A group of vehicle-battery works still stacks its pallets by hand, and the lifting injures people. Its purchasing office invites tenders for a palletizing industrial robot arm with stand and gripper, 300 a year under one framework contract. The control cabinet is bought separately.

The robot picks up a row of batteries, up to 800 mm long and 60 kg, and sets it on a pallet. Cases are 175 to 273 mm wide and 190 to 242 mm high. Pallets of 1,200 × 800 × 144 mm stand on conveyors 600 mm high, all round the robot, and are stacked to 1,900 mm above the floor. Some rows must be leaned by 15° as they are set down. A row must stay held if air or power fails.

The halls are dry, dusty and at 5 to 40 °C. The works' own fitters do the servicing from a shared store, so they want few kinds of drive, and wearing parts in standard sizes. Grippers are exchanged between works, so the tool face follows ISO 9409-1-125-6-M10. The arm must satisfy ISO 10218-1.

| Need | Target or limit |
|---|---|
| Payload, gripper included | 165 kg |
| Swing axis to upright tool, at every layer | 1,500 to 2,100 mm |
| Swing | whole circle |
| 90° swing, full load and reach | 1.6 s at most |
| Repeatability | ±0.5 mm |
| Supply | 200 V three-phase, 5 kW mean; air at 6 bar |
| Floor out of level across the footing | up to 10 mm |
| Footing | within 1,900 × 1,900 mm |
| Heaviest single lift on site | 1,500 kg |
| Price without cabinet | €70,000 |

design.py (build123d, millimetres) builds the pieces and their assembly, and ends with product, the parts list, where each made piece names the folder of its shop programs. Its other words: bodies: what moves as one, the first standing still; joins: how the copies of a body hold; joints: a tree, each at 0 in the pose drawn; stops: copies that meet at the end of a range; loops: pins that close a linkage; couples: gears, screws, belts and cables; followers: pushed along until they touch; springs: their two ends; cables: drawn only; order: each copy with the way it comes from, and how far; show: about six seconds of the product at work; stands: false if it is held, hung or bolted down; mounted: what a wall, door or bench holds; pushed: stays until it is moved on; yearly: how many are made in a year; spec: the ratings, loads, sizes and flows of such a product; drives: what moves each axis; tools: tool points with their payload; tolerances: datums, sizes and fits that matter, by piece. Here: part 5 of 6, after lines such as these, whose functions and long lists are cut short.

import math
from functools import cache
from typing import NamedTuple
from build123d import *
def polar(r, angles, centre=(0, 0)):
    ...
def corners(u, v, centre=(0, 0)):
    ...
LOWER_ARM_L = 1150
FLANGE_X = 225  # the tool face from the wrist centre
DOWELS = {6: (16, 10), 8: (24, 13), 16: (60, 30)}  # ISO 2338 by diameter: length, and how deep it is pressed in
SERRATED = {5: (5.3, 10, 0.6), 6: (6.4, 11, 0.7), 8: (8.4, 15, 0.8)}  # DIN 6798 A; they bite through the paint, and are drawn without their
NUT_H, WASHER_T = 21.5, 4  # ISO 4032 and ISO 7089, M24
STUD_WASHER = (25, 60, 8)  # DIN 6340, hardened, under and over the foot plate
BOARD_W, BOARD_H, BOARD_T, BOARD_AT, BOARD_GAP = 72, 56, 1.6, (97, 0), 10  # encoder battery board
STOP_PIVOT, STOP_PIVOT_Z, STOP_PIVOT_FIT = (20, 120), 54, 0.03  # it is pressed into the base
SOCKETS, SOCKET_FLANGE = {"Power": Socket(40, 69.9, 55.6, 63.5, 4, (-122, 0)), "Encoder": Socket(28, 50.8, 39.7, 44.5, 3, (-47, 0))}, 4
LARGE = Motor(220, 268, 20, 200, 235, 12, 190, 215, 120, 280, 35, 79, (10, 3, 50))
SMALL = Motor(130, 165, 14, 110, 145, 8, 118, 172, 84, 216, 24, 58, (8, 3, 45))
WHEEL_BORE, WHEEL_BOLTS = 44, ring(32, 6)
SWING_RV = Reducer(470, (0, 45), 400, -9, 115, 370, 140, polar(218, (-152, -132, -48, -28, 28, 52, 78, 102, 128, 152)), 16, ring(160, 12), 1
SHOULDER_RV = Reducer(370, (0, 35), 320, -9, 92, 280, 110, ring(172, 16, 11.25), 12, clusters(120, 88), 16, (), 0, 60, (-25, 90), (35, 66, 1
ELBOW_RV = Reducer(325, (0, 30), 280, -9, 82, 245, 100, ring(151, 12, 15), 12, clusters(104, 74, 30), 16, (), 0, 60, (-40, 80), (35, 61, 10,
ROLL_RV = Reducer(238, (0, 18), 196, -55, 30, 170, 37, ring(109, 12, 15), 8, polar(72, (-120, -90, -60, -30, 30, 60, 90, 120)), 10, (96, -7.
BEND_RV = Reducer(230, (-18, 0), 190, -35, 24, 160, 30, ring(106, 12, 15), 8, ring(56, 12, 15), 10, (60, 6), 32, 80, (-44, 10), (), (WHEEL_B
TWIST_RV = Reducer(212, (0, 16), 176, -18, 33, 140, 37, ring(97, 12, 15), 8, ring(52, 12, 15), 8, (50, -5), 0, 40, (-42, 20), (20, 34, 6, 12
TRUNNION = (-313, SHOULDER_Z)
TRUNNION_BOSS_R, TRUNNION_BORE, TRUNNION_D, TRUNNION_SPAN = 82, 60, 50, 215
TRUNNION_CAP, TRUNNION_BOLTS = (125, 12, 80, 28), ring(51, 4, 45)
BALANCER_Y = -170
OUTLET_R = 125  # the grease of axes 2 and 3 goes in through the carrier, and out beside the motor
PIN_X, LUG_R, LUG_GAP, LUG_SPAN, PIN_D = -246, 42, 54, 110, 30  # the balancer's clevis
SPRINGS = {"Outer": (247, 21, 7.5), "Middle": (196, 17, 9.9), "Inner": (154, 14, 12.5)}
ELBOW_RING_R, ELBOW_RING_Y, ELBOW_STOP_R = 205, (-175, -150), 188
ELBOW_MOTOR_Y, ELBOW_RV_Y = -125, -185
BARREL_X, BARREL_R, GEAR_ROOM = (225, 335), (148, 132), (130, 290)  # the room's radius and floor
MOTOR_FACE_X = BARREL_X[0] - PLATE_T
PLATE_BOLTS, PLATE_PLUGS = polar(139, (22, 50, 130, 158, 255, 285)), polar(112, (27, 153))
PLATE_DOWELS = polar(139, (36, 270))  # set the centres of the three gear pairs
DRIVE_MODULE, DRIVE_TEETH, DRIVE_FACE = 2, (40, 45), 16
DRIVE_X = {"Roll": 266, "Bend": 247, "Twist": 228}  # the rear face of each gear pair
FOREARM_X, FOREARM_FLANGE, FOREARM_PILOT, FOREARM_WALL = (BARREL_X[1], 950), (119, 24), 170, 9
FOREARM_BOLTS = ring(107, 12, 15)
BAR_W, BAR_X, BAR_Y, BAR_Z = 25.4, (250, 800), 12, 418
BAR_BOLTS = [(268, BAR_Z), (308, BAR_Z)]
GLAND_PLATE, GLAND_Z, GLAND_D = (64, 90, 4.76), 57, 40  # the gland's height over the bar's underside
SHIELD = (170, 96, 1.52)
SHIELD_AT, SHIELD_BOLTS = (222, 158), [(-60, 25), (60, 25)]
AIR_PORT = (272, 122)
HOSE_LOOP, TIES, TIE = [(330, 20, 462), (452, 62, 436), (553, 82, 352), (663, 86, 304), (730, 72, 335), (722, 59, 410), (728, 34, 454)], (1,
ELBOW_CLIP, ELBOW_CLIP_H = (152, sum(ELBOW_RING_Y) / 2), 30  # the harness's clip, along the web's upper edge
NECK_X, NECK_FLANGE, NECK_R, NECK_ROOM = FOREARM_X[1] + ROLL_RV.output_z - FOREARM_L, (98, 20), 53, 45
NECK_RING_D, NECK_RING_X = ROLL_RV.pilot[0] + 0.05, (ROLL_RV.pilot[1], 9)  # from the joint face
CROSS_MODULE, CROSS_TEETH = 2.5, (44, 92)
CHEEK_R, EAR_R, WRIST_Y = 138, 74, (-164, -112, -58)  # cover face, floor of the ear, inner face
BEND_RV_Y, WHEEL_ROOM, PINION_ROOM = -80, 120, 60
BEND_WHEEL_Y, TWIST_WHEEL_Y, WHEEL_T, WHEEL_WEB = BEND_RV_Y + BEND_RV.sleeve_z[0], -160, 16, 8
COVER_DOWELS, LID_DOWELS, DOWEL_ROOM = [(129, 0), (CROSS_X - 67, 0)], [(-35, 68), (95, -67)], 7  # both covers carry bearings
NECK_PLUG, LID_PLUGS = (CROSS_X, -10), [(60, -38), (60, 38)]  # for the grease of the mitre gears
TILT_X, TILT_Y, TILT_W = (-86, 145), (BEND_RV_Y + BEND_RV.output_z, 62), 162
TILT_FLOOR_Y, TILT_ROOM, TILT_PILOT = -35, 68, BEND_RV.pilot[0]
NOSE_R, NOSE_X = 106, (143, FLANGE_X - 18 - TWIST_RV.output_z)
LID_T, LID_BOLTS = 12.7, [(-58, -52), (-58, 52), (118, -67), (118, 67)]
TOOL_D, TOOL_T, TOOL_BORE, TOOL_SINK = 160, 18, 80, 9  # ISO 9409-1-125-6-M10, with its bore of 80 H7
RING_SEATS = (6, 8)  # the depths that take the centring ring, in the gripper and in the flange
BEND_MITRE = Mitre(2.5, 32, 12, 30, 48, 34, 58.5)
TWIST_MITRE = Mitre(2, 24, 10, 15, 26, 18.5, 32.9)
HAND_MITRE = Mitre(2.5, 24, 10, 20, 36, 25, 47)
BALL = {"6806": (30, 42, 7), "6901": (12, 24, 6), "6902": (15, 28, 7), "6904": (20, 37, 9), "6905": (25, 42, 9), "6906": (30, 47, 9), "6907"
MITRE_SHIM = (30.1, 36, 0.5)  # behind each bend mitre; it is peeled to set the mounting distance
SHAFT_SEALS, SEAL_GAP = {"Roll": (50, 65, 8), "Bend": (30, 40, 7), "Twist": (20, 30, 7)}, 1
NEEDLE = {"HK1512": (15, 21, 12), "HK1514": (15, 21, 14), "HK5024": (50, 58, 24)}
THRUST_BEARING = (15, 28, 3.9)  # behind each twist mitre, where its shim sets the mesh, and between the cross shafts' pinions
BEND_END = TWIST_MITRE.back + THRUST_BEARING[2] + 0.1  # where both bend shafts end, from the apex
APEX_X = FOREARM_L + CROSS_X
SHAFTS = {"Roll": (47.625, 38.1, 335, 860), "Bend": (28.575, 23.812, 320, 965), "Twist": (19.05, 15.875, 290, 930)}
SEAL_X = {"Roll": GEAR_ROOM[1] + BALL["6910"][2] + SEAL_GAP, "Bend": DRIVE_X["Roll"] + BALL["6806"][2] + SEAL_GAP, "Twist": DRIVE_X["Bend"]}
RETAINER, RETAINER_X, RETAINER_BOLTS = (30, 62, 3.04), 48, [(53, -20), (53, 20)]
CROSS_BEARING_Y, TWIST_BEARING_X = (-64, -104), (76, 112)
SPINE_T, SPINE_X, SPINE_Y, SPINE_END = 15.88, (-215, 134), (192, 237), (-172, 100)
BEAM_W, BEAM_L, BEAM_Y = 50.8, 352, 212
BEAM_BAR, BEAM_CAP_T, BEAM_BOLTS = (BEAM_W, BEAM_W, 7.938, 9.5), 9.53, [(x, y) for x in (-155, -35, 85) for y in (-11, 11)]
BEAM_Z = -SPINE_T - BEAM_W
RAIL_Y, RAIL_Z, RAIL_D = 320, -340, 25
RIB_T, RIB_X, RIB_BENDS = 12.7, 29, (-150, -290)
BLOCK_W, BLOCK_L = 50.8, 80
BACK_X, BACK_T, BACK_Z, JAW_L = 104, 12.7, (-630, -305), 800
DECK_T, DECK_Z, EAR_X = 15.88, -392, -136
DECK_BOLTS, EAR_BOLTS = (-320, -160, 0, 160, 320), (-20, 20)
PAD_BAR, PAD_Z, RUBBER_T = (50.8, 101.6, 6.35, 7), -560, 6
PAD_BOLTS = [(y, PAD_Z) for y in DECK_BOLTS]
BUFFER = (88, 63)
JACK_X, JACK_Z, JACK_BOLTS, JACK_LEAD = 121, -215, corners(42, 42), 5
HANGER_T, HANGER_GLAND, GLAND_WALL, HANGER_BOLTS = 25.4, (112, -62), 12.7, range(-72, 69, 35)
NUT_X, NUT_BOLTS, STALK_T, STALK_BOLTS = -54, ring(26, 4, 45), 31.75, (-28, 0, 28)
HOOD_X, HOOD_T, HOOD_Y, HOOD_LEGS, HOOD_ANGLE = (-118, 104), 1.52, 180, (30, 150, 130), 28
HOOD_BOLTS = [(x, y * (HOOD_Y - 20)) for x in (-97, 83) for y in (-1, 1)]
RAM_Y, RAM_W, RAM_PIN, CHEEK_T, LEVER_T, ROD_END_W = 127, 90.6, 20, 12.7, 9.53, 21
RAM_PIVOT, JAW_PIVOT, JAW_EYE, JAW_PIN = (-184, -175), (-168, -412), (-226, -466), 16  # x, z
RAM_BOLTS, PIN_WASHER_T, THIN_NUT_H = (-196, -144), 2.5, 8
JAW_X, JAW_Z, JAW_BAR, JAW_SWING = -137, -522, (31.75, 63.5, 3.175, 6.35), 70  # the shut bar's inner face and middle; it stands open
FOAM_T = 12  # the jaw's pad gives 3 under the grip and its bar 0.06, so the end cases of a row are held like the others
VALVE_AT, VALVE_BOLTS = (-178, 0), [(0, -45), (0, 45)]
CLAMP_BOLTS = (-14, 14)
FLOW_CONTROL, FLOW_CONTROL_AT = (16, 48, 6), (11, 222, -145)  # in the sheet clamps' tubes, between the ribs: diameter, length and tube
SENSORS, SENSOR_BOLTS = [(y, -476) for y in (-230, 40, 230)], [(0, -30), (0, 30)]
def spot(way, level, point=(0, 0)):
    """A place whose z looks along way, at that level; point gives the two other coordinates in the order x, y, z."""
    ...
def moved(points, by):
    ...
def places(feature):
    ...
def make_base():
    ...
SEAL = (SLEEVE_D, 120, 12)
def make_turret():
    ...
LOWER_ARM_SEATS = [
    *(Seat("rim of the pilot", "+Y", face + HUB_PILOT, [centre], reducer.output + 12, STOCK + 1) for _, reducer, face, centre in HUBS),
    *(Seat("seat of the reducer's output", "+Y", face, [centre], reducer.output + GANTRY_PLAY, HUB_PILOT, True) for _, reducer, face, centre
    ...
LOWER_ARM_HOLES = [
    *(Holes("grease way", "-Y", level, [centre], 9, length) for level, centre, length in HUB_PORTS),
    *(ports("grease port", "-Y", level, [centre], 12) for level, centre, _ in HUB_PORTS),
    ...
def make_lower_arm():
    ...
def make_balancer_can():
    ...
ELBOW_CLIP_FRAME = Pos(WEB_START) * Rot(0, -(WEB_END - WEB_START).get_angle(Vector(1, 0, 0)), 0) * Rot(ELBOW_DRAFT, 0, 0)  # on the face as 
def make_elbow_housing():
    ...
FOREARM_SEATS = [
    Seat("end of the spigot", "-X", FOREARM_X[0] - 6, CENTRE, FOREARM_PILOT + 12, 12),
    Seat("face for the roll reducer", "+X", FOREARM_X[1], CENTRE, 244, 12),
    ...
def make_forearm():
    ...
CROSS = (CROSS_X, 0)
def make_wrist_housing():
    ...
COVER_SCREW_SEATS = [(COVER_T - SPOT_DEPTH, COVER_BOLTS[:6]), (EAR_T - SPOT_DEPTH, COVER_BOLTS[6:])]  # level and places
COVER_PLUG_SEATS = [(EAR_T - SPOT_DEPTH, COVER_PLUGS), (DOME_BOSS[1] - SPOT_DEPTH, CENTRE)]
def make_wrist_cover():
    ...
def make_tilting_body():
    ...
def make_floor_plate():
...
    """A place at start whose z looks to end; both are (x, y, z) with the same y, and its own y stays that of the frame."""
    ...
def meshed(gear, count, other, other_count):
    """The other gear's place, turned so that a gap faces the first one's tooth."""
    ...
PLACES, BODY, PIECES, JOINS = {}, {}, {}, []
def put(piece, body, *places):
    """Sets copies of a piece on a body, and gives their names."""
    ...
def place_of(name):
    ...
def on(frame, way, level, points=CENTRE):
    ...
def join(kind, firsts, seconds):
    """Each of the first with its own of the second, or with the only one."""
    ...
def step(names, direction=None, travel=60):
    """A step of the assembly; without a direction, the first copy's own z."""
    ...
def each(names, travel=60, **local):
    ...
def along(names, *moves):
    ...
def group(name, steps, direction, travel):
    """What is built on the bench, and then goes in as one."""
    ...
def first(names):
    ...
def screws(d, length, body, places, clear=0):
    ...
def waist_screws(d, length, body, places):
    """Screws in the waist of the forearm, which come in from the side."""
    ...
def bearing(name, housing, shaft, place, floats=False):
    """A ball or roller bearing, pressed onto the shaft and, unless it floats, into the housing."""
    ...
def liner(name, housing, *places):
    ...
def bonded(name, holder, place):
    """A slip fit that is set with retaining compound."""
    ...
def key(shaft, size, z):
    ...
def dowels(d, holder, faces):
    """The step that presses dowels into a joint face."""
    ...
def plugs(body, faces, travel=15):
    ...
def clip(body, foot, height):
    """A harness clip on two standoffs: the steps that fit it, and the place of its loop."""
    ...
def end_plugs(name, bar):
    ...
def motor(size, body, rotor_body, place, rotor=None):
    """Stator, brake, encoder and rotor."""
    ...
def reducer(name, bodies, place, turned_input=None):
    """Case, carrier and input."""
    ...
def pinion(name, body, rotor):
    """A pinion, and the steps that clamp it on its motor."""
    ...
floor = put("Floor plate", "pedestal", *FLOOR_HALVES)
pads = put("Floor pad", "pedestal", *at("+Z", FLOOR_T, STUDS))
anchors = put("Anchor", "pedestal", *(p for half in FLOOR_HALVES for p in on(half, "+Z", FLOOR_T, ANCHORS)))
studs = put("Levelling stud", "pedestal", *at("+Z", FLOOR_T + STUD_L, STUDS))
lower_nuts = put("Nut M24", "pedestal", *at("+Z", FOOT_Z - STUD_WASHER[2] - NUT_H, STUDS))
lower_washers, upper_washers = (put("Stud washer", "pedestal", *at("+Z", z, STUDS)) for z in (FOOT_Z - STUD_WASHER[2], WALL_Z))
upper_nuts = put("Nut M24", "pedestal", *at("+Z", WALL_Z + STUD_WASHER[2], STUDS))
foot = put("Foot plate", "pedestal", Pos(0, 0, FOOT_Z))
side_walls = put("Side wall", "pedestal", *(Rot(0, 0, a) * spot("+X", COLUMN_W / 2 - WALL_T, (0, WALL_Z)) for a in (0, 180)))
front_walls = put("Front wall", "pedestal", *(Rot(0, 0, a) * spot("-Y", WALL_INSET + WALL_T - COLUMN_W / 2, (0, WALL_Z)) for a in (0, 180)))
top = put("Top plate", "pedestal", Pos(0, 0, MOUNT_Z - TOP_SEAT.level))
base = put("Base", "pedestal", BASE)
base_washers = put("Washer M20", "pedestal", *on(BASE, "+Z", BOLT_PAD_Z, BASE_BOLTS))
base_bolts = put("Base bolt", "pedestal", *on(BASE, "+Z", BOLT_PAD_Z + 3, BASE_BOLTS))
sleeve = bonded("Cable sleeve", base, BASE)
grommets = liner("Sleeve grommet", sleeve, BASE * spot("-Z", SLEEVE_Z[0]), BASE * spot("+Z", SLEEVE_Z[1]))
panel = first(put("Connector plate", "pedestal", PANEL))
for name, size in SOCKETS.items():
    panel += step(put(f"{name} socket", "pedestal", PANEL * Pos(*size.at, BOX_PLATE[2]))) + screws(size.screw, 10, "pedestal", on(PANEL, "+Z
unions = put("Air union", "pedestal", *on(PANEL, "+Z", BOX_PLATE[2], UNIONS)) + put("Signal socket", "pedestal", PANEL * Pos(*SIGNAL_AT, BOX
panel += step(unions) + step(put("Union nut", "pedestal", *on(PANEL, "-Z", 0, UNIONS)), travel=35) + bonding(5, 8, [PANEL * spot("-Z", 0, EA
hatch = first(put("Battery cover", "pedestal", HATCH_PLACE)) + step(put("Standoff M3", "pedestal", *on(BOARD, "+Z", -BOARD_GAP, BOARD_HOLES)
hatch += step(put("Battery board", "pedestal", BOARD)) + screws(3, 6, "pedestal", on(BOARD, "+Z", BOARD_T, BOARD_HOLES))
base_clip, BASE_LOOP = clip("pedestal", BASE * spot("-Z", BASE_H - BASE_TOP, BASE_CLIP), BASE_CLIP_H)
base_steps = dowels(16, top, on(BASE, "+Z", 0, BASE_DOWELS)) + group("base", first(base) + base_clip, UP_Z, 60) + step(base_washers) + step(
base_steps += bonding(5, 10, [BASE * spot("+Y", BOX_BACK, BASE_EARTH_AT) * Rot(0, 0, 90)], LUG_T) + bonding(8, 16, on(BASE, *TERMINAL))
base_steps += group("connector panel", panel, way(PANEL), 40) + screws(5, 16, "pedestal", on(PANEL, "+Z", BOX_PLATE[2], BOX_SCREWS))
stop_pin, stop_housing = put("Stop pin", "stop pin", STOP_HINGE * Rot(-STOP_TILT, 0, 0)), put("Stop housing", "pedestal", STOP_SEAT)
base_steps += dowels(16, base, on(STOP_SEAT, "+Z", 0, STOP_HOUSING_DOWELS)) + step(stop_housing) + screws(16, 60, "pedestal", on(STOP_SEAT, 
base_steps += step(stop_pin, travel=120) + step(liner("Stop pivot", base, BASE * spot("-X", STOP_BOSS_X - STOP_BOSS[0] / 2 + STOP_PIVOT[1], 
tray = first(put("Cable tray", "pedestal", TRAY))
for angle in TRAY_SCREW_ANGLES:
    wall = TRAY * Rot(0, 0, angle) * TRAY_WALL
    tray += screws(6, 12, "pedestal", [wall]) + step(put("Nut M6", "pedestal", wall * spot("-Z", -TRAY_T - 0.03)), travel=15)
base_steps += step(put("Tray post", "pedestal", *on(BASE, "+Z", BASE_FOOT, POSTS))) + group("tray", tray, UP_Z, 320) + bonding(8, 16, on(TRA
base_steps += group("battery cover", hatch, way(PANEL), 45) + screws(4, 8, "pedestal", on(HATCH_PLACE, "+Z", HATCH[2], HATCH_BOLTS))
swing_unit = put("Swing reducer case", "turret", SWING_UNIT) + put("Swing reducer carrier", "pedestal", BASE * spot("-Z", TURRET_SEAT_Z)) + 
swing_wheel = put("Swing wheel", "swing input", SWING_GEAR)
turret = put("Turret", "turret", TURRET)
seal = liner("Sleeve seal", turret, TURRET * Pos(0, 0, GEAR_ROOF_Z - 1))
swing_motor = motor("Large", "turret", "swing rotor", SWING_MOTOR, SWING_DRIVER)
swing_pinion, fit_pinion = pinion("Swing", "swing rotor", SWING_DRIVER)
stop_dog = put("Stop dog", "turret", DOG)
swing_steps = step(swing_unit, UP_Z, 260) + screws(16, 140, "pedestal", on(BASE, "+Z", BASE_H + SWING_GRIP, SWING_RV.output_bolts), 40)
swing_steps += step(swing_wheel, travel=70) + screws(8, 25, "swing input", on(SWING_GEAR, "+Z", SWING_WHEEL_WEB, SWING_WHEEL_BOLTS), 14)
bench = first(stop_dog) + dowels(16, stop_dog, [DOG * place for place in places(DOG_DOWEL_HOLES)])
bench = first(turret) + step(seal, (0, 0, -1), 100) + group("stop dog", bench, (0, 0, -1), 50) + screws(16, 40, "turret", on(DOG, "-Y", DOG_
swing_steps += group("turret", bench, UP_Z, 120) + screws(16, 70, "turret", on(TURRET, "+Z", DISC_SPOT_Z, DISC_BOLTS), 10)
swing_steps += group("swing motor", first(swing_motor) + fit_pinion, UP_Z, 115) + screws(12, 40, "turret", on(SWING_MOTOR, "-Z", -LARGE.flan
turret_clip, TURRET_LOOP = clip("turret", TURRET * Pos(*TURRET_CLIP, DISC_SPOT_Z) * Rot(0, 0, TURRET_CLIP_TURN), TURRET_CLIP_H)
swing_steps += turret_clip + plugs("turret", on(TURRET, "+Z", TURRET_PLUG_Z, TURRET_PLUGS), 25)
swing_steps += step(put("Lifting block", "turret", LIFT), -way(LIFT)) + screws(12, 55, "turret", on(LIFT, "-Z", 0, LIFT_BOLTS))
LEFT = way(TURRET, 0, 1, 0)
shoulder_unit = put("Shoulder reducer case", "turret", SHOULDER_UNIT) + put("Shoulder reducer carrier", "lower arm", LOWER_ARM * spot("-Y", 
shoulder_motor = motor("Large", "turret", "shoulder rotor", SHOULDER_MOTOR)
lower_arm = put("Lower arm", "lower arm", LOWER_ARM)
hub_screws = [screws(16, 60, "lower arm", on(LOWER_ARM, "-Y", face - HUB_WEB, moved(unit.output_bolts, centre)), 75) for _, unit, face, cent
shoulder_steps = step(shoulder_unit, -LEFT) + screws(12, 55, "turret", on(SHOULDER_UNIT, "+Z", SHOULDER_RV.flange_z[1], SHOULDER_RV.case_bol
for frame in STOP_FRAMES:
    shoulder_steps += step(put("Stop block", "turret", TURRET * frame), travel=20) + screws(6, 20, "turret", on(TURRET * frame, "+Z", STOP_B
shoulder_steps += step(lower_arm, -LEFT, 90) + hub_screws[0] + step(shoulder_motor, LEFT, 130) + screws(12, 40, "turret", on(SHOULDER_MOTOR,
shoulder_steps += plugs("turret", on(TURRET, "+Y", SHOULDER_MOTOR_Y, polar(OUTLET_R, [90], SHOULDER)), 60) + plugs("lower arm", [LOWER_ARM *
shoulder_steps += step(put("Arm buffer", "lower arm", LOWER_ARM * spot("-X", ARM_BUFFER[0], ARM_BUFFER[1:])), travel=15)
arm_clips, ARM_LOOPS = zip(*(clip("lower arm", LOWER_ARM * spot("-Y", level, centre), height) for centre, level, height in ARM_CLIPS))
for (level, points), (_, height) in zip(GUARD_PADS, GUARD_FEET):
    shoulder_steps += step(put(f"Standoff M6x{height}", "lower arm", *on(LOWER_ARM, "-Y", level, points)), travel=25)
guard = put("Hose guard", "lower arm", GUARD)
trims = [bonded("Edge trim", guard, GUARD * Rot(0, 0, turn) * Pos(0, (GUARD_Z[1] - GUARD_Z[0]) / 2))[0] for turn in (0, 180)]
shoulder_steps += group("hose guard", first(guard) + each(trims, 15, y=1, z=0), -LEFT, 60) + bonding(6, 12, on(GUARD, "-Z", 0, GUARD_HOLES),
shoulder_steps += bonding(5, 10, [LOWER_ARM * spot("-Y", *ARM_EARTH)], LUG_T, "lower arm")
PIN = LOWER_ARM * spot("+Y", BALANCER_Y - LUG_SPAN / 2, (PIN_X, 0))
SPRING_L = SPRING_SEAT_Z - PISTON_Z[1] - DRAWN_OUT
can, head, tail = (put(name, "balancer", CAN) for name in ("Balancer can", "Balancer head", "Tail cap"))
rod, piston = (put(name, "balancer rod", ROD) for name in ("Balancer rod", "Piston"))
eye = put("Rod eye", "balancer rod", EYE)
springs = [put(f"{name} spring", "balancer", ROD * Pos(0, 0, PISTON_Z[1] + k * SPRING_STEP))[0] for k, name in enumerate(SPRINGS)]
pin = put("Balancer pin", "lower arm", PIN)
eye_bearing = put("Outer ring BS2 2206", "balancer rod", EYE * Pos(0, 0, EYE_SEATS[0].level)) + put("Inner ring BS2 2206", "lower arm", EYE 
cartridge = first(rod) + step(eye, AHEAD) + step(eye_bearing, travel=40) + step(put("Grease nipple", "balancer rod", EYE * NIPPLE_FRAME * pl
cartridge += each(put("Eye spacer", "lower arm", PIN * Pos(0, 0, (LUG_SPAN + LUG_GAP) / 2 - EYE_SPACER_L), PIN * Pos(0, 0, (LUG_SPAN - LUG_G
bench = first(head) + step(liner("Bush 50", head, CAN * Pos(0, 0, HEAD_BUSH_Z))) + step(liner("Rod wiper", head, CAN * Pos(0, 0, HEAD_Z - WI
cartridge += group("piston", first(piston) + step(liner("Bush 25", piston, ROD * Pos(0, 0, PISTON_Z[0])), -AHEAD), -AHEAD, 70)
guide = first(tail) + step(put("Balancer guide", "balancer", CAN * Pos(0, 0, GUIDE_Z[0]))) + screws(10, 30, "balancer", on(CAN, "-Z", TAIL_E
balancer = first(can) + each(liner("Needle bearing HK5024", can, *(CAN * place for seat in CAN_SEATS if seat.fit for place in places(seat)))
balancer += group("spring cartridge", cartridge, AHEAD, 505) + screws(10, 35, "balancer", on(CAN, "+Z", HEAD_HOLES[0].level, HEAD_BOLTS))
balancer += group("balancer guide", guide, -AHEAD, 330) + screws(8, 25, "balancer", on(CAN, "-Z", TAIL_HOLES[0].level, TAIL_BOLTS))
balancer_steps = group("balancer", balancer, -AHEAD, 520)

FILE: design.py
for side_way, hand in (("+Y", 1), ("-Y", -1)):
    cap = TURRET * spot(side_way, BALANCER_Y + hand * TRUNNION_SPAN, TRUNNION)
    balancer_steps += step(put("Trunnion", "turret", cap), travel=80) + screws(10, 30, "turret", on(cap, "+Z", TRUNNION_CAP[1], TRUNNION_BOLTS))
balancer_steps += step(pin, -LEFT, 145) + along(put("Washer M24", "lower arm", PIN * Pos(0, 0, LUG_SPAN)), LEFT * 30, (0, 0, -70), LEFT * -400)
balancer_steps += along(put("Nut M24", "lower arm", PIN * Pos(0, 0, LUG_SPAN + WASHER_T)), LEFT * 24.5, (0, 0, -70), LEFT * -400)

# ---------------------------------------------------------------- the shafts in the forearm, and their motors
SHAFT = TUBE * spot("+X", 0)
FORWARD = way(SHAFT)
elbow_housing, forearm = put("Elbow housing", "upper arm", ELBOW), put("Forearm", "upper arm", TUBE)
motor_plate = put("Motor plate", "upper arm", SHAFT * Pos(0, 0, MOTOR_FACE_X))
neck_ring = put("Neck ring", "wrist", SHAFT * Pos(0, 0, NECK_BEARING_X))
gears, noses, welded, wrist_motors, drive_pinions, motor_steps = {}, {}, {}, {}, {}, []
for name, turn in (("Roll", 0), ("Bend", 0), ("Twist", 90)):
    body, rotor_body = f"{name.lower()} shaft", f"{name.lower()} rotor"
    gears[name], noses[name] = put(f"{name} gear", body, SHAFT), put(f"{name} nose", body, SHAFT)
    tube = put(f"{name} tube", body, SHAFT * Pos(0, 0, SHAFTS[name][2]))
    join("weld", gears[name] + noses[name], tube)
    welded[name] = first(tube) + step(gears[name], -FORWARD, 30) + step(noses[name], FORWARD, 30)
    seat = SHAFT * Pos(*MOTOR_PLACES[name], MOTOR_FACE_X)
    turned_seat = meshed(SHAFT, DRIVE_TEETH[1], seat, DRIVE_TEETH[0])
    wrist_motors[name] = motor("Small", "upper arm", rotor_body, seat * Rot(0, 0, turn), turned_seat)
    drive_pinions[name], fit_pinion = pinion(name, rotor_body, turned_seat)
    bench = [{"group": f"{name.lower()} motor", "steps": first(wrist_motors[name]) + fit_pinion}]
    motor_steps = bench + along([f"@{name.lower()} motor"], FORWARD * -100, LEFT * 300) + screws(8, 30, "upper arm", on(seat, "-Z", -SMALL.flange_t, SMALL.bolts)) + motor_steps
welded["Roll"] += step(bearing("6910", elbow_housing, gears["Roll"], SHAFT * Pos(0, 0, GEAR_ROOM[1])), FORWARD, 660) + each(key(noses["Roll"], *NOSE_KEYS["Roll"]), 15, y=1, z=0)
welded["Roll"] += step(liner("Bend shaft seal", gears["Roll"], SHAFT * Pos(0, 0, SEAL_X["Bend"])), -FORWARD, 25)
welded["Bend"] += step(bearing("6806", gears["Roll"], gears["Bend"], SHAFT * Pos(0, 0, DRIVE_X["Roll"]), floats=True), FORWARD, 770)
welded["Bend"] += step(liner("Needle bearing HK1514", noses["Bend"], SHAFT * Pos(0, 0, APEX_X - BEND_END - NEEDLE["HK1514"][2])), FORWARD, 20)
welded["Bend"] += step(liner("Twist shaft seal", gears["Bend"], SHAFT * Pos(0, 0, SEAL_X["Twist"])), -FORWARD, 15)
welded["Twist"] += step(bearing("6901", motor_plate, gears["Twist"], SHAFT * Pos(0, 0, BARREL_X[0] - BALL["6901"][2])), -FORWARD, 15)
ROLL_UNIT = SHAFT * Pos(0, 0, FOREARM_X[1])
roll_unit = reducer("Roll", ("upper arm", "wrist", "roll shaft"), ROLL_UNIT)
APEX = SHAFT * Pos(0, 0, APEX_X) * FLIP
mitres = {name: bonded(f"{name} mitre", noses[name], APEX) for name in ("Bend", "Twist")}
upper_arm = first(elbow_housing) + step(liner("Roll shaft seal", elbow_housing, SHAFT * Pos(0, 0, SEAL_X["Roll"])), -FORWARD, 100) + group("roll shaft", welded["Roll"], -FORWARD, 720)
for turn in (0, 180):
    seat = SHAFT * Rot(0, 0, turn) * spot("-Z", GEAR_ROOM[1])
    upper_arm += along(put("Bearing retainer", "upper arm", seat), FORWARD * -4, way(seat, 18, 0, 0), FORWARD * -80) + screws(5, 10, "upper arm", on(seat, "+Z", RETAINER[2], RETAINER_BOLTS), 65)
upper_arm += step(forearm, FORWARD, 620)

upper_arm += waist_screws(10, 40, "upper arm", on(TUBE, "+X", FOREARM_SEATS[-1].level, FOREARM_BOLTS)) + step(roll_unit, FORWARD, 80) + screws(8, 35, "upper arm", on(ROLL_UNIT, "+Z", ROLL_RV.flange_z[1], ROLL_RV.case_bolts))
upper_arm += group("bend shaft", welded["Bend"], -FORWARD, 810) + group("twist shaft", welded["Twist"], -FORWARD, 830)
upper_arm += dowels(8, elbow_housing, on(TUBE, "-X", BARREL_X[0], PLATE_DOWELS)) + step(motor_plate, -FORWARD, 20) + screws(8, 35, "upper arm", on(TUBE, "-X", MOTOR_FACE_X, PLATE_BOLTS)) + motor_steps
upper_arm += plugs("upper arm", on(TUBE, "-X", MOTOR_FACE_X, PLATE_PLUGS)) + plugs("upper arm", [ROLL_UNIT * place for port in case_ports(ROLL_RV) for place in places(port)])
join("press", neck_ring, roll_unit[1:2])
bench = first(neck_ring) + step(liner("Bend shaft seal", neck_ring, SHAFT * spot("-Z", NECK_BEARING_X + NECK_RING_X[0] + SHAFT_SEALS["Bend"][2])), FORWARD, 25)
upper_arm += group("neck ring", bench + step(bearing("6906", neck_ring, noses["Bend"], place_of(neck_ring[0])), FORWARD, 15), FORWARD, 70)
upper_arm += step(put("Mitre shim", "bend shaft", APEX * Pos(0, 0, BEND_MITRE.back)), FORWARD, 30)
for name in mitres:
    if name == "Twist":
        upper_arm += step(put("Thrust bearing", "twist shaft", APEX * Pos(0, 0, TWIST_MITRE.back)), FORWARD, 30)
    upper_arm += each(key(noses[name], *NOSE_KEYS[name]), 15, y=1, z=0) + step(mitres[name], FORWARD, 50)

# ---------------------------------------------------------------- wrist
wrist_housing, tilting_body = put("Wrist housing", "wrist", WRIST), put("Tilting body", "tilt", TILT)
COVER, LID = WRIST * spot("-Y", WRIST_Y[0]), TILT * spot("-Y", TILT_Y[1] + LID_T)
cover, lid = put("Wrist cover", "wrist", COVER), put("Side cover", "tilt", LID)
BEND_CROSS = meshed(APEX, BEND_MITRE.teeth, WRIST * spot("-Y", 0, CROSS), BEND_MITRE.teeth)
TWIST_CROSS = meshed(APEX, TWIST_MITRE.teeth, WRIST * spot("-Y", 0, CROSS), TWIST_MITRE.teeth) * Rot(0, 0, 90)
BEND_WHEEL = meshed(BEND_CROSS, CROSS_TEETH[0], WRIST * spot("-Y", BEND_WHEEL_Y), CROSS_TEETH[1])
TWIST_WHEEL = meshed(TWIST_CROSS, CROSS_TEETH[0], WRIST * spot("+Y", TWIST_WHEEL_Y), CROSS_TEETH[1])
THROUGH = TWIST_WHEEL * Pos(0, 0, -TWIST_WHEEL_Y)
TWIST_INPUT = meshed(THROUGH, HAND_MITRE.teeth, TILT * spot("+X", 0), HAND_MITRE.teeth)
BEND_UNIT, TWIST_UNIT = WRIST * spot("+Y", BEND_RV_Y), TILT * spot("+X", NOSE_X[1])
bend_unit = put("Bend reducer case", "wrist", BEND_UNIT) + put("Bend reducer carrier", "tilt", TILT * spot("+Y", BEND_RV_Y)) + put("Bend reducer input", "bend input", BEND_WHEEL * Pos(0, 0, BEND_WHEEL_Y - BEND_RV_Y) * FLIP)
twist_unit = put("Twist reducer case", "tilt", TWIST_UNIT) + put("Twist reducer carrier", "flange", FLANGE * Pos(0, 0, NOSE_X[1] - FLANGE_X)) + put("Twist reducer input", "twist input", TWIST_INPUT * Pos(0, 0, NOSE_X[1]))
bend_cross, twist_cross = put("Bend cross shaft", "bend cross", BEND_CROSS), put("Twist cross shaft", "twist cross", TWIST_CROSS)
through_shaft, twist_input = put("Through shaft", "through shaft", THROUGH), put("Twist input shaft", "twist input", TWIST_INPUT)
bend_wheel, twist_wheel = put("Wrist wheel", "bend input", BEND_WHEEL), put("Wrist wheel", "through shaft", TWIST_WHEEL)
bend_mitre, twist_mitre = bonded("Bend mitre", bend_cross, BEND_CROSS), bonded("Twist mitre", twist_cross, TWIST_CROSS)
hand_mitres = bonded("Hand mitre", through_shaft, THROUGH) + bonded("Hand mitre", twist_input, TWIST_INPUT)
tool_flange = put("Tool flange", "flange", FLANGE)
DOWN = way(FLANGE)
wrist = first(wrist_housing) + step(bend_unit, -LEFT, 130) + screws(8, 35, "wrist", on(BEND_UNIT, "-Z", BEND_RV.flange_z[0], BEND_RV.case_bolts), 60)
bench = first(tilting_body) + dowels(6, tilting_body, on(TILT, "+Y", TILT_Y[1], LID_DOWELS))
wrist += group("tilting body", bench, LEFT, 30) + screws(10, 30, "tilt", on(TILT, "+Y", TILT_FLOOR_Y, BEND_RV.output_bolts), 100)
wrist += step(bend_wheel) + screws(6, 16, "bend input", on(BEND_WHEEL, "+Z", WHEEL_WEB, WHEEL_BOLTS), 35) + along(bend_mitre, LEFT * 38, FORWARD * -130)
bench = first(bend_cross) + step(bearing("6908", wrist_housing, bend_cross, BEND_CROSS * Pos(0, 0, -CROSS_BEARING_Y[1])), LEFT, 90)
bench += step(bearing("6907", wrist_housing, bend_cross, BEND_CROSS * Pos(0, 0, -CROSS_BEARING_Y[0])), LEFT, 50)
bench += step(put("Mitre shim", "bend cross", BEND_CROSS * Pos(0, 0, BEND_MITRE.back)), LEFT, 30)
bench += step(liner("Needle bearing HK1512", bend_cross, BEND_CROSS * Pos(0, 0, BEND_END)), LEFT, 20) + each(key(bend_cross, *BEND_CROSS_KEY), 15, y=1, z=0)
wrist += group("bend cross shaft", bench, -LEFT, 140)
bench = first(twist_cross) + step(put("Thrust bearing", "twist cross", TWIST_CROSS * Pos(0, 0, TWIST_PINION_Z[0] - THRUST_BEARING[2])), LEFT, 135)
wrist += group("twist cross shaft", bench, -LEFT, 155) + along(put("Thrust bearing", "twist cross", TWIST_CROSS * Pos(0, 0, TWIST_MITRE.back)), LEFT * 20, FORWARD * -110)
wrist += along(key(twist_cross, *TWIST_CROSS_KEY), way(TWIST_CROSS, 0, 5, 0), LEFT * 10, FORWARD * -90) + along(twist_mitre, LEFT * 20, FORWARD * -110)
bench = first(through_shaft) + step(twist_wheel, -LEFT, 35) + screws(6, 16, "through shaft", on(TWIST_WHEEL, "-Z", 0, WHEEL_BOLTS)) + each(key(through_shaft, *HAND_KEY), 15, y=1, z=0)
wrist += group("through shaft", bench, -LEFT, 245)
bench = first(cover) + step(bearing("6904", cover, through_shaft, WRIST * spot("-Y", COVER_BEARING_Y)), LEFT, 25) + step(bearing("6902", cover, twist_cross, WRIST * spot("-Y", WRIST_Y[0], CROSS)), LEFT, 15)
wrist += dowels(6, wrist_housing, on(WRIST, "-Y", WRIST_Y[0], COVER_DOWELS)) + group("wrist cover", bench, -LEFT, 25) + screws(6, 25, "wrist", [p for seat in COVER_SCREW_SEATS for p in on(COVER, "+Z", *seat)])
wrist += plugs("wrist", [p for seat in COVER_PLUG_SEATS for p in on(COVER, "+Z", *seat)]) + each(put("Taper plug", "wrist", WRIST * spot("+Z", NECK_R, NECK_PLUG), WRIST * spot("-Z", -NECK_R, NECK_PLUG)), 15)
bench = first(twist_input) + step(bearing("6906", tilting_body, twist_input, TWIST_INPUT * Pos(0, 0, TWIST_BEARING_X[1])), -DOWN, 105)
bench += step(bearing("6905", tilting_body, twist_input, TWIST_INPUT * Pos(0, 0, TWIST_BEARING_X[0])), -DOWN, 70) + each(key(twist_input, *HAND_KEY) + key(twist_input, *TWIST_INPUT_KEY), 15, y=1, z=0)
wrist += step(hand_mitres[1:], LEFT, 110) + group("twist input shaft", bench, DOWN, 150) + step(hand_mitres[:1], LEFT) + step(put("Mitre spacer", "through shaft", THROUGH * Pos(0, 0, HAND_MITRE.back)))
wrist += group("side cover", first(lid) + step(bearing("6904", lid, through_shaft, TILT * spot("+Y", TILT_Y[1])), -LEFT, 15), LEFT, 20) + screws(6, 25, "tilt", on(LID, "-Z", 0, LID_BOLTS))
wrist += step(twist_unit, DOWN) + screws(8, 30, "tilt", on(TWIST_UNIT, "+Z", TWIST_RV.flange_z[1], TWIST_RV.case_bolts))
wrist += plugs("tilt", on(LID, "-Z", 0, LID_PLUGS) + [TWIST_UNIT * place for port in case_ports(TWIST_RV) for place in places(port)])
wrist += step(tool_flange, travel=20) + screws(8, 20, "flange", on(FLANGE, "+Z", -TOOL_SINK, TWIST_RV.output_bolts), TOOL_SINK)
upper_arm += group("wrist", wrist, FORWARD, 70) + waist_screws(10, 35, "wrist", on(WRIST, "+X", NECK_X + NECK_FLANGE[1], ROLL_RV.output_bolts))

# ---------------------------------------------------------------- axis 3, and the fittings on the elbow
ELBOW_UNIT = ELBOW * spot("-Y", ELBOW_RV_Y)
ELBOW_MOTOR = ELBOW * spot("-Y", ELBOW_MOTOR_Y) * Rot(0, 0, -90)
elbow_unit = put("Elbow reducer case", "upper arm", ELBOW_UNIT) + put("Elbow reducer carrier", "lower arm", LOWER_ARM * spot("-Y", ELBOW_RV_Y, (0, LOWER_ARM_L))) + put("Elbow reducer input", "elbow rotor", ELBOW_UNIT * Rot(0, 0, -90))
elbow_motor = motor("Large", "upper arm", "elbow rotor", ELBOW_MOTOR)
BAR = ELBOW * spot("+X", BAR_X[0], (BAR_Y + BAR_W / 2, BAR_Z)) * Rot(0, 0, -90)
BAR_END = ELBOW * spot("+X", BAR_X[1], (BAR_Y + BAR_W / 2, BAR_Z - BAR_W / 2))
ARM_GLAND = BAR_END * Pos(0, GLAND_Z, GLAND_PLATE[2])
bar, gland_plate = put("Hose bar", "upper arm", BAR), put("Gland plate", "upper arm", BAR_END)
join("weld", gland_plate, bar)
SHIELD_PLACE = ELBOW * spot("-Y", ELBOW_RING_Y[0], SHIELD_AT)
upper_arm += step(put("Hose shield", "upper arm", SHIELD_PLACE), travel=20) + screws(5, 10, "upper arm", on(SHIELD_PLACE, "+Z", SHIELD[2], SHIELD_BOLTS))
upper_arm += step(elbow_unit, -LEFT) + screws(12, 50, "upper arm", on(ELBOW_UNIT, "+Z", ELBOW_RV.flange_z[1], ELBOW_RV.case_bolts), 45)
bench = first(bar) + step(gland_plate) + step(put("Conduit gland", "upper arm", ARM_GLAND)) + step(put("Gland nut", "upper arm", BAR_END * Pos(0, GLAND_Z, 0) * FLIP), travel=25)
upper_arm += group("hose bar", bench, LEFT, 40) + screws(8, 45, "upper arm", on(ELBOW, "+Y", BAR_Y + BAR_W, BAR_BOLTS)) + step(put("Port cap", "upper arm", ELBOW * spot("+Y", 100, AIR_PORT)), travel=20)
elbow_clip, ELBOW_LOOP = clip("upper arm", ELBOW * ELBOW_CLIP_FRAME * Pos(*ELBOW_CLIP), ELBOW_CLIP_H)
upper_arm += elbow_clip + plugs("upper arm", on(ELBOW, "+Y", ELBOW_MOTOR_Y, polar(OUTLET_R, [180])))
elbow_steps = group("upper arm", upper_arm, LEFT, 80) + hub_screws[1] + step(elbow_motor, LEFT, 100) + screws(12, 40, "upper arm", on(ELBOW_MOTOR, "-Z", -LARGE.flange_t, LARGE.bolts))

# ---------------------------------------------------------------- gripper
BACKWARD = way(GRIPPER, 1, 0, 0)
ENDS = [GRIPPER, GRIPPER * Rot(0, 0, 180)]
spine = put("Spine", "flange", GRIPPER * Pos(0, 0, -SPINE_T))
HANGER = GRIPPER * spot("+X", JACK_X - HANGER_T)
frame = first(spine) + step(put("Hood", "flange", *(GRIPPER * Pos(sum(HOOD_X) / 2, 0, -SPINE_T) * Rot(0, 0, turn) for turn in (0, 180))), DOWN)
frame += screws(6, 16, "flange", on(GRIPPER, "-Z", -SPINE_T - HOOD_T, HOOD_BOLTS))
for number, (end, y) in enumerate(zip(ENDS, (BEAM_Y, -BEAM_Y)), 1):
    middle = (y, BEAM_Z + BEAM_W / 2)
    beam = put("Beam", "flange", GRIPPER * spot("+X", -BEAM_TUBE_L / 2, middle))
    caps = put("Beam cap", "flange", GRIPPER * spot("+X", BEAM_TUBE_L / 2, middle), GRIPPER * spot("-X", -BEAM_TUBE_L / 2, middle))
    ribs = put("Rib", "flange", *(end * spot("+X", x - RIB_T / 2) for x in (-RIB_X, RIB_X)))
    block = put("Guide block", "flange", end * spot("+X", -BLOCK_L / 2, (RAIL_Y, RAIL_Z)))
    join("weld", caps + ribs, beam)
    join("weld", ribs, block)
    bench = first(beam) + each(caps, 20) + step(ribs, DOWN) + step(block, DOWN)
    bench += each(liner("Bush 25", block, *(place_of(block[0]) * p for p in (Pos(0, 0, BLOCK_L - BUSH[25][2] - 1), Pos(0, 0, BUSH[25][2] + 1) * FLIP))), 35)
    frame += group(f"side frame {number}", bench, way(end, 0, 1, 0), 80) + screws(8, 25, "flange", on(GRIPPER, "+Z", 0, moved(BEAM_BOLTS, (0, y))))
frame += step(put("Hanger", "flange", HANGER), DOWN) + screws(10, 40, "flange", on(GRIPPER, "+Z", 0, HANGER_SCREWS))
frame += step(put("Centring ring", "flange", GRIPPER * Pos(0, 0, -RING_SEATS[0])), travel=15) + step(liner("Dowel", spine, GRIPPER * Pos(*FLANGE_DOWEL[0], -14)), travel=20)
gripper_steps = group("gripper frame", frame, DOWN, 30) + screws(10, 30, "flange", on(GRIPPER, "-Z", -SPINE_T, FLANGE_BOLTS))
gripper_steps += step(put("Valve terminal", "flange", GRIPPER * Pos(*VALVE_AT, -SPINE_T)), DOWN) + screws(6, 25, "flange", on(GRIPPER, "+Z", 0, moved(VALVE_BOLTS, VALVE_AT)))
for end in ENDS:
    for turn, level in ((0, BEAM_L / 2), (180, BEAM_L / 2)):
        clamp = end * Pos(0, BEAM_Y, BEAM_Z + BEAM_W / 2) * Rot(0, 0, turn) * spot("+X", level)
        gripper_steps += step(put("Sheet clamp", "flange", clamp), travel=20) + screws(5, 30, "flange", on(clamp, "+Z", CLAMP_T, [(0, v) for v in CLAMP_BOLTS]))
HAND_GLAND = HANGER * Pos(*HANGER_GLAND, GLAND_WALL)
gripper_steps += step(put("Conduit gland", "flange", HAND_GLAND), travel=40) + step(put("Gland nut", "flange", HANGER * Pos(*HANGER_GLAND, 0) * FLIP), travel=20)

JACK = GRIPPER * Plane((JACK_X, 0, JACK_Z), (0, -1, 0), (-1, 0, 0)).location
jack = put("Jack housing", "flange", JACK) + put("Jack motor", "flange", JACK) + put("Jack spindle", "jack spindle", JACK) + put("Jack nut", "carriage", JACK * Pos(0, 0, JACK_NUT_Z))
STALK = GRIPPER * spot("+X", NUT_X - STALK_T)
gripper_steps += step(jack, BACKWARD, 230) + step(put("Jack breather", "flange", JACK * places(JACK_TAPS[1])[0]), travel=15) + screws(8, 45, "flange", on(HANGER, "-Z", 0, HANGER_HOLES[0].points))
gripper_steps += step(put("Stalk", "carriage", STALK), -BACKWARD, 40) + screws(6, 40, "carriage", on(STALK, "-Z", 0, STALK_HOLES[0].points))
BACK = GRIPPER * spot("+X", BACK_X)
PAD = GRIPPER * Plane((BACK_X - PAD_BAR[0] / 2, JAW_L / 2, PAD_Z), (1, 0, 0), (0, -1, 0)).location
pad_bar = put("Pad bar", "carriage", PAD)
back_pad = put("Back pad", "carriage", GRIPPER * spot("+X", BACK_X - PAD_BAR[0] - RUBBER_T, (0, PAD_Z)))
join("glue", back_pad, pad_bar)
rails = put("Rail", "carriage", *on(GRIPPER, "+X", EAR_X, RAIL_ENDS))
bench = first(put("Back jaw", "carriage", BACK)) + step(pad_bar, -BACKWARD) + screws(6, 20, "carriage", on(BACK, "+Z", BACK_T, PAD_BOLTS)) + step(back_pad, -BACKWARD) + end_plugs("Pad bar plug", pad_bar)
bench += step(put("Part sensor", "carriage", *on(BACK, "+Z", BACK_T, SENSORS))) + screws(5, 16, "carriage", on(BACK, "+Z", BACK_T + 6, SENSOR_SCREWS))
bench += step(rails, -BACKWARD) + screws(10, 30, "carriage", on(BACK, "+Z", BACK_T, RAIL_ENDS)) + step(liner("Rail buffer", rails[1:], BACK * Pos(*RAIL_ENDS[1], -BUFFER[1])), -BACKWARD, 250)
bench += step(put("Deck", "carriage", GRIPPER * Pos(0, 0, DECK_Z - DECK_T)), -BACKWARD, 250) + screws(8, 30, "carriage", on(BACK, "+Z", BACK_T, [(y, DECK_MIDDLE) for y in DECK_BOLTS]))
gripper_steps += group("carriage", bench, BACKWARD, 200) + screws(8, 30, "carriage", on(GRIPPER, "-Z", DECK_Z - DECK_T, DECK_HOLES[0].points))
for y, _ in RAIL_ENDS:
    ear = GRIPPER * spot("+X", EAR_X - BACK_T, (y, 0))
    gripper_steps += step(put("Ear", "carriage", ear), -BACKWARD) + screws(10, 30, "carriage", on(ear, "-Z", 0, EAR_HOLES[0].points)) + screws(8, 30, "carriage", on(ear, "-Z", 0, EAR_HOLES[1].points))

ACROSS = way(GRIPPER, 0, 1, 0)
JAW = GRIPPER * Pos(JAW_PIVOT[0], 0, JAW_PIVOT[1]) * Rot(0, JAW_SWING, 0) * Pos(-JAW_PIVOT[0], 0, -JAW_PIVOT[1])
jaw_bar = put("Jaw bar", "jaw", JAW * Plane((JAW_X - JAW_BAR[0] / 2, JAW_L / 2, JAW_Z), (1, 0, 0), (0, -1, 0)).location)
jaw_pad = put("Jaw pad", "jaw", JAW * spot("+X", JAW_X, (0, JAW_Z)))
join("glue", jaw_pad, jaw_bar)
jaw, bushing, pinning, rams = first(jaw_bar), [], [], []
for number, y in ((1, -RAM_Y), (2, RAM_Y)):
    ram = toward(GRIPPER, (RAM_PIVOT[0], y, RAM_PIVOT[1]), (OPEN_EYE[0], y, OPEN_EYE[1]))
    cylinder = put("Cylinder barrel", f"cylinder {number}", ram) + put("Cylinder rod", f"cylinder rod {number}", ram)
    cheeks = put("Cheek", "flange", *(GRIPPER * spot("-Y", y + face) for face in (-RAM_W / 2, RAM_W / 2 + CHEEK_T)))
    bench = first(cylinder) + step(put("Thin nut M16", f"cylinder rod {number}", ram * Pos(0, 0, ROD_SHOULDER)), travel=40)
    bench += step(put("Rod end", f"cylinder rod {number}", ram * Pos(0, 0, RAM_REACH)), travel=35) + step(cheeks[:1], -ACROSS, 25) + step(cheeks[1:], ACROSS, 25)
    gripper_steps += group(f"cylinder {number}", bench, -BACKWARD, 110) + screws(8, 30, "flange", on(GRIPPER, "+Z", 0, [p for p in CHEEK_BOLTS if p[1] * y > 0]))
    levers = put("Lever", "jaw", *(JAW * spot("-Y", y + face) for face in (LEVER_T - EYE_SPAN / 2, EYE_SPAN / 2)))
    hub = put("Lever hub", "jaw", GRIPPER * spot("+Y", y - HUB_L / 2, JAW_PIVOT))
    join("weld", levers, jaw_bar)
    join("weld", levers, hub)
    jaw += step(levers, way(JAW, -1, 0, 0)) + step(hub, ACROSS * math.copysign(1, y), 100)
    bushing += each(liner("Bush 16", hub, *(place_of(hub[0]) * p for p in (Pos(0, 0, HUB_L - BUSH[16][2] - 1), Pos(0, 0, BUSH[16][2] + 1) * FLIP))), 25)
    for name, body, centre, span in (("Pivot pin", "flange", JAW_PIVOT, PIVOT_SPAN), ("Eye pin", "jaw", OPEN_EYE, EYE_SPAN)):
        place = GRIPPER * spot("+Y" if y < 0 else "-Y", y + math.copysign(span / 2, y), centre)
        seat = place * Pos(0, 0, span)
        pinning += step(put(name, body, place), -way(place), span + 22) + step(put("Washer M12", body, seat), travel=22) + step(put("Nut M12", body, seat * Pos(0, 0, PIN_WASHER_T)), travel=20)
    rams.append((ram, cylinder))
gripper_steps += group("swing jaw", jaw + bushing + step(jaw_pad) + end_plugs("Jaw bar plug", jaw_bar), DOWN, 110) + pinning

# ---------------------------------------------------------------- what hangs on the hoses
loop = [Vector(p) for p in HOSE_LOOP]
ties = put("Cable tie", "upper arm", *(ELBOW * Plane(loop[k], z_dir=(loop[k] - loop[k - 1]).normalized() + (loop[k + 1] - loop[k]).normalized()).location for k in TIES))
flow_controls = put("Flow control", "flange", *on(GRIPPER, "+Z", FLOW_CONTROL_AT[2], corners(*FLOW_CONTROL_AT[:2])))
hose_steps = [{"put": ties, "in_place": "tied"}, *step(flow_controls[::2], -ACROSS, 100), *step(flow_controls[1::2], ACROSS, 100)]

def copies(name, piece):
    return [place * piece for place in PLACES[name]]


if __name__ == "__main__":
    assembly = Compound(children=[
        *copies("Floor plate", make_floor_plate()),  # Floor plate
        *copies("Floor pad", make_floor_pad()),  # Floor pad
        *copies("Anchor", make_anchor()),  # Anchor
        *copies("Levelling stud", make_stud()),  # Levelling stud
        *copies("Nut M24", make_nut()),  # Nut M24
        *copies("Washer M24", make_washer(25, 44, WASHER_T)),  # Washer M24
        *copies("Stud washer", make_washer(*STUD_WASHER)),  # Stud washer
        *copies("Foot plate", make_foot_plate()),  # Foot plate
        *copies("Side wall", make_side_wall()),  # Side wall
        *copies("Front wall", make_front_wall()),  # Front wall
        *copies("Top plate", make_top_plate()),  # Top plate
        *copies("Dowel 16x60", make_dowel(16, DOWELS[16][0])),  # Dowel 16x60
        *copies("Base", make_base()),  # Base
        *copies("Washer M20", make_washer(21, 37, 3)),  # Washer M20
        *copies("Base bolt", make_base_bolt()),  # Base bolt
        *copies("Cable sleeve", make_cable_sleeve()),  # Cable sleeve
        *copies("Sleeve grommet", make_grommet()),  # Sleeve grommet
        *copies("Connector plate", make_connector_plate()),  # Connector plate
        *copies("Power socket", make_socket(SOCKETS["Power"])),  # Power socket
        *copies("Encoder socket", make_socket(SOCKETS["Encoder"])),  # Encoder socket
        *copies("Air union", make_air_union()),  # Air union
        *copies("Union nut", make_union_nut()),  # Union nut
        *copies("Signal socket", make_signal_socket()),  # Signal socket
        *copies("Earth lug", make_earth_lug()),  # Earth lug
        *copies("Serrated washer M5", make_washer(*SERRATED[5])),  # Serrated washer M5
        *copies("Serrated washer M8", make_washer(*SERRATED[8])),  # Serrated washer M8
        *copies("Battery cover", make_battery_cover()),  # Battery cover
        *copies("Standoff M3", make_standoff(3, 5.5, BOARD_GAP, 6)),  # Standoff M3
        *copies("Battery board", make_battery_board()),  # Battery board
        *copies("Stop pin", make_stop_pin()),  # Stop pin
        *copies("Stop housing", make_stop_housing()),  # Stop housing
        *copies("Stop pivot", make_dowel(*STOP_PIVOT)),  # Stop pivot
        *copies("Stop dog", make_stop_dog()),  # Stop dog
        *copies("Tray post", make_tray_post()),  # Tray post
        *copies("Cable tray", make_cable_tray()),  # Cable tray
        *copies("Nut M6", make_small_nut()),  # Nut M6
        *copies("Swing reducer case", make_case(SWING_RV)),  # Swing reducer case
        *copies("Swing reducer carrier", make_carrier(SWING_RV)),  # Swing reducer carrier
        *copies("Swing reducer input", make_input(SWING_RV)),  # Swing reducer input
        *copies("Swing wheel", make_swing_wheel()),  # Swing wheel
        *copies("Turret", make_turret()),  # Turret
        *copies("Sleeve seal", make_shaft_seal(*SEAL)),  # Sleeve seal
        *copies("Roll shaft seal", make_shaft_seal(*SHAFT_SEALS["Roll"])),  # Roll shaft seal
        *copies("Bend shaft seal", make_shaft_seal(*SHAFT_SEALS["Bend"])),  # Bend shaft seal
        *copies("Twist shaft seal", make_shaft_seal(*SHAFT_SEALS["Twist"])),  # Twist shaft seal
        *copies("Large motor stator", make_stator(LARGE)),  # Large motor stator
        *copies("Large motor brake", make_brake(LARGE)),  # Large motor brake
        *copies("Large motor encoder", make_encoder(LARGE)),  # Large motor encoder
        *copies("Large motor rotor", make_rotor(LARGE)),  # Large motor rotor
        *copies("Swing pinion", make_pinion("Swing")),  # Swing pinion
        *copies("End washer", make_end_washer()),  # End washer
        *copies("Standoff M6x30", make_standoff(6, 10, 30, 10)),  # Standoff M6x30
        *copies("Harness clip", make_harness_clip()),  # Harness clip
        *copies("Grease plug", make_grease_plug()),  # Grease plug
        *copies("Lifting block", make_lifting_block()),  # Lifting block
        *copies("Shoulder reducer case", make_case(SHOULDER_RV)),  # Shoulder reducer case
        *copies("Shoulder reducer carrier", make_carrier(SHOULDER_RV)),  # Shoulder reducer carrier
        *copies("Shoulder reducer input", make_input(SHOULDER_RV)),  # Shoulder reducer input
        *copies("Lower arm", make_lower_arm()),  # Lower arm
        *copies("Stop block", make_stop_block()),  # Stop block
        *copies("Arm buffer", make_arm_buffer()),  # Arm buffer
        *copies("Standoff M6x60", make_standoff(6, 10, 60, 10)),  # Standoff M6x60
        *copies("Standoff M6x90", make_standoff(6, 10, 90, 10)),  # Standoff M6x90
        *copies("Serrated washer M6", make_washer(*SERRATED[6])),  # Serrated washer M6
        *copies("Edge trim", make_edge_trim()),  # Edge trim
        *copies("Hose guard", make_hose_guard()),  # Hose guard
        *copies("Balancer can", make_balancer_can()),  # Balancer can
        *copies("Balancer head", make_balancer_head()),  # Balancer head
        *copies("Tail cap", make_tail_cap()),  # Tail cap
        *copies("Balancer rod", make_balancer_rod()),  # Balancer rod
        *copies("Piston", make_piston()),  # Piston
        *copies("Rod eye", make_rod_eye()),  # Rod eye
        *copies("Grease nipple", make_grease_nipple()),  # Grease nipple
        *copies("Rod wiper", make_rod_wiper()),  # Rod wiper
        *copies("Outer spring", make_spring(SPRINGS["Outer"], SPRING_L)),  # Outer spring
        *copies("Middle spring", make_spring(SPRINGS["Middle"], SPRING_L)),  # Middle spring
        *copies("Inner spring", make_spring(SPRINGS["Inner"], SPRING_L)),  # Inner spring
        *copies("Balancer pin", make_balancer_pin()),  # Balancer pin
        *copies("Outer ring BS2 2206", make_outer_ring("BS2 2206")),  # Outer ring BS2 2206
        *copies("Inner ring BS2 2206", make_inner_ring("BS2 2206")),  # Inner ring BS2 2206
        *copies("Eye spacer", make_eye_spacer()),  # Eye spacer
        *copies("Bush 50", make_liner(*BUSH[50])),  # Bush 50
        *copies("Bush 25", make_liner(*BUSH[25])),  # Bush 25
        *copies("Balancer guide", make_guide_rod(GUIDE_L, False)),  # Balancer guide
        *copies("Needle bearing HK5024", make_liner(*NEEDLE["HK5024"])),  # Needle bearing HK5024
        *copies("Trunnion", make_trunnion()),  # Trunnion
        *copies("Elbow housing", make_elbow_housing()),  # Elbow housing
        *copies("Forearm", make_forearm()),  # Forearm
        *copies("Motor plate", make_motor_plate()),  # Motor plate
        *copies("Dowel 8x24", make_dowel(8, DOWELS[8][0])),  # Dowel 8x24
        *copies("Neck ring", make_neck_ring()),  # Neck ring
        *copies("Roll gear", make_shaft_gear("Roll")),  # Roll gear
        *copies("Roll nose", make_shaft_nose("Roll")),  # Roll nose
        *copies("Roll tube", make_shaft_tube("Roll")),  # Roll tube
        *copies("Small motor stator", make_stator(SMALL)),  # Small motor stator
        *copies("Small motor brake", make_brake(SMALL)),  # Small motor brake
        *copies("Small motor encoder", make_encoder(SMALL)),  # Small motor encoder
        *copies("Small motor rotor", make_rotor(SMALL)),  # Small motor rotor
        *copies("Roll pinion", make_pinion("Roll")),  # Roll pinion
        *copies("Bend pinion", make_pinion("Bend")),  # Bend pinion
        *copies("Twist pinion", make_pinion("Twist")),  # Twist pinion
        *copies("Bend gear", make_shaft_gear("Bend")),  # Bend gear
        *copies("Bend nose", make_shaft_nose("Bend")),  # Bend nose
        *copies("Bend tube", make_shaft_tube("Bend")),  # Bend tube
        *copies("Twist gear", make_shaft_gear("Twist")),  # Twist gear
        *copies("Twist nose", make_shaft_nose("Twist")),  # Twist nose
        *copies("Twist tube", make_shaft_tube("Twist")),  # Twist tube
        *copies("Outer ring 6910", make_outer_ring("6910")),  # Outer ring 6910
        *copies("Inner ring 6910", make_inner_ring("6910")),  # Inner ring 6910
        *copies("Key 10x6", make_key(45)),  # Key 10x6
        *copies("Outer ring 6806", make_outer_ring("6806")),  # Outer ring 6806
        *copies("Inner ring 6806", make_inner_ring("6806")),  # Inner ring 6806
        *copies("Needle bearing HK1512", make_liner(*NEEDLE["HK1512"])),  # Needle bearing HK1512
        *copies("Needle bearing HK1514", make_liner(*NEEDLE["HK1514"])),  # Needle bearing HK1514
        *copies("Bearing retainer", make_bearing_retainer()),  # Bearing retainer
        *copies("Mitre shim", make_washer(*MITRE_SHIM)),  # Mitre shim
        *copies("Outer ring 6901", make_outer_ring("6901")),  # Outer ring 6901
        *copies("Inner ring 6901", make_inner_ring("6901")),  # Inner ring 6901
        *copies("Roll reducer case", make_case(ROLL_RV)),  # Roll reducer case
        *copies("Roll reducer carrier", make_carrier(ROLL_RV)),  # Roll reducer carrier
        *copies("Roll reducer input", make_input(ROLL_RV)),  # Roll reducer input
        *copies("Bend mitre", make_mitre(BEND_MITRE)),  # Bend mitre
        *copies("Twist mitre", make_mitre(TWIST_MITRE)),  # Twist mitre
        *copies("Outer ring 6906", make_outer_ring("6906")),  # Outer ring 6906
        *copies("Inner ring 6906", make_inner_ring("6906")),  # Inner ring 6906
        *copies("Key 6x4", make_key(30)),  # Key 6x4
        *copies("Key 5x5", make_key(15)),  # Key 5x5
        *copies("Wrist housing", make_wrist_housing()),  # Wrist housing
        *copies("Tilting body", make_tilting_body()),  # Tilting body
        *copies("Wrist cover", make_wrist_cover()),  # Wrist cover
        *copies("Side cover", make_side_cover()),  # Side cover

        *copies("Dowel 6x16", make_dowel(6, DOWELS[6][0])),  # Dowel 6x16
        *copies("Taper plug", make_taper_plug()),  # Taper plug
        *copies("Bend reducer case", make_case(BEND_RV)),  # Bend reducer case
        *copies("Bend reducer carrier", make_carrier(BEND_RV)),  # Bend reducer carrier
        *copies("Bend reducer input", make_input(BEND_RV)),  # Bend reducer input
        *copies("Twist reducer case", make_case(TWIST_RV)),  # Twist reducer case
        *copies("Twist reducer carrier", make_carrier(TWIST_RV)),  # Twist reducer carrier
        *copies("Twist reducer input", make_input(TWIST_RV)),  # Twist reducer input
        *copies("Bend cross shaft", make_bend_cross_shaft()),  # Bend cross shaft
        *copies("Twist cross shaft", make_twist_cross_shaft()),  # Twist cross shaft
        *copies("Through shaft", make_through_shaft()),  # Through shaft
        *copies("Twist input shaft", make_twist_input_shaft()),  # Twist input shaft
        *copies("Wrist wheel", make_wrist_wheel()),  # Wrist wheel
        *copies("Hand mitre", make_mitre(HAND_MITRE)),  # Hand mitre
        *copies("Tool flange", make_tool_flange()),  # Tool flange
        *copies("Outer ring 6908", make_outer_ring("6908")),  # Outer ring 6908
        *copies("Inner ring 6908", make_inner_ring("6908")),  # Inner ring 6908
        *copies("Outer ring 6907", make_outer_ring("6907")),  # Outer ring 6907
        *copies("Inner ring 6907", make_inner_ring("6907")),  # Inner ring 6907
        *copies("Thrust bearing", make_thrust_ring(*THRUST_BEARING)),  # Thrust bearing
        *copies("Key 6x6", make_key(20)),  # Key 6x6
        *copies("Outer ring 6904", make_outer_ring("6904")),  # Outer ring 6904
        *copies("Inner ring 6904", make_inner_ring("6904")),  # Inner ring 6904
        *copies("Outer ring 6902", make_outer_ring("6902")),  # Outer ring 6902
        *copies("Inner ring 6902", make_inner_ring("6902")),  # Inner ring 6902
        *copies("Outer ring 6905", make_outer_ring("6905")),  # Outer ring 6905
        *copies("Inner ring 6905", make_inner_ring("6905")),  # Inner ring 6905
        *copies("Mitre spacer", make_mitre_spacer()),  # Mitre spacer
        *copies("Elbow reducer case", make_case(ELBOW_RV)),  # Elbow reducer case
        *copies("Elbow reducer carrier", make_carrier(ELBOW_RV)),  # Elbow reducer carrier
        *copies("Elbow reducer input", make_input(ELBOW_RV)),  # Elbow reducer input
        *copies("Hose bar", make_hose_bar()),  # Hose bar
        *copies("Gland plate", make_gland_plate()),  # Gland plate
        *copies("Hose shield", make_hose_shield()),  # Hose shield
        *copies("Conduit gland", make_gland()),  # Conduit gland
        *copies("Gland nut", make_gland_nut()),  # Gland nut
        *copies("Port cap", make_port_cap()),  # Port cap
        *copies("Spine", make_spine()),  # Spine
        *copies("Beam", make_beam()),  # Beam
        *copies("Beam cap", make_beam_cap()),  # Beam cap
        *copies("Rib", make_rib()),  # Rib
        *copies("Guide block", make_guide_block()),  # Guide block
        *copies("Hanger", make_hanger()),  # Hanger
        *copies("Centring ring", make_centring_ring()),  # Centring ring
        *copies("Dowel", make_dowel(10, 24)),  # Dowel
        *copies("Hood", make_hood()),  # Hood
        *copies("Valve terminal", make_valve_terminal()),  # Valve terminal
        *copies("Sheet clamp", make_sheet_clamp()),  # Sheet clamp
        *copies("Jack housing", make_jack_housing()),  # Jack housing
        *copies("Jack motor", make_jack_motor()),  # Jack motor
        *copies("Jack spindle", make_jack_spindle()),  # Jack spindle
        *copies("Jack nut", make_jack_nut()),  # Jack nut
        *copies("Jack breather", make_port_cap()),  # Jack breather
        *copies("Stalk", make_stalk()),  # Stalk
        *copies("Pad bar", make_pad_bar()),  # Pad bar
        *copies("Back pad", make_pad(PAD_BAR, RUBBER_T)),  # Back pad
        *copies("Pad bar plug", make_tube_plug(*PAD_BAR)),  # Pad bar plug
        *copies("Rail", make_guide_rod(RAIL_L, True)),  # Rail
        *copies("Back jaw", make_back_jaw()),  # Back jaw
        *copies("Part sensor", make_part_sensor()),  # Part sensor
        *copies("Rail buffer", make_rail_buffer()),  # Rail buffer
        *copies("Deck", make_deck()),  # Deck
        *copies("Ear", make_ear()),  # Ear
        *copies("Jaw bar", make_jaw_bar()),  # Jaw bar
        *copies("Jaw pad", make_pad(JAW_BAR, FOAM_T)),  # Jaw pad
        *copies("Jaw bar plug", make_tube_plug(*JAW_BAR)),  # Jaw bar plug
        *copies("Cylinder barrel", make_ram_barrel()),  # Cylinder barrel
        *copies("Cylinder rod", make_ram_rod()),  # Cylinder rod
        *copies("Cheek", make_cheek()),  # Cheek
        *copies("Thin nut M16", make_thin_nut()),  # Thin nut M16
        *copies("Rod end", make_rod_end()),  # Rod end
        *copies("Lever", make_lever()),  # Lever
        *copies("Lever hub", make_lever_hub()),  # Lever hub
        *copies("Bush 16", make_liner(*BUSH[16])),  # Bush 16
        *copies("Pivot pin", make_pivot_pin()),  # Pivot pin
        *copies("Washer M12", make_washer(13, 24, PIN_WASHER_T)),  # Washer M12
        *copies("Nut M12", make_lock_nut()),  # Nut M12
        *copies("Eye pin", make_eye_pin()),  # Eye pin
        *copies("Cable tie", make_cable_tie()),  # Cable tie
        *copies("Flow control", make_flow_control()),  # Flow control
        *copies("Screw M3x6", make_screw(3, 6)),  # Screw M3x6
        *copies("Screw M3x10", make_screw(3, 10)),  # Screw M3x10
        *copies("Screw M4x8", make_screw(4, 8)),  # Screw M4x8
        *copies("Screw M4x10", make_screw(4, 10)),  # Screw M4x10
        *copies("Screw M5x8", make_screw(5, 8)),  # Screw M5x8
        *copies("Screw M5x10", make_screw(5, 10)),  # Screw M5x10
        *copies("Screw M5x16", make_screw(5, 16)),  # Screw M5x16
        *copies("Screw M5x30", make_screw(5, 30)),  # Screw M5x30
        *copies("Screw M6x12", make_screw(6, 12)),  # Screw M6x12
        *copies("Screw M6x16", make_screw(6, 16)),  # Screw M6x16
        *copies("Screw M6x20", make_screw(6, 20)),  # Screw M6x20
        *copies("Screw M6x25", make_screw(6, 25)),  # Screw M6x25
        *copies("Screw M6x40", make_screw(6, 40)),  # Screw M6x40
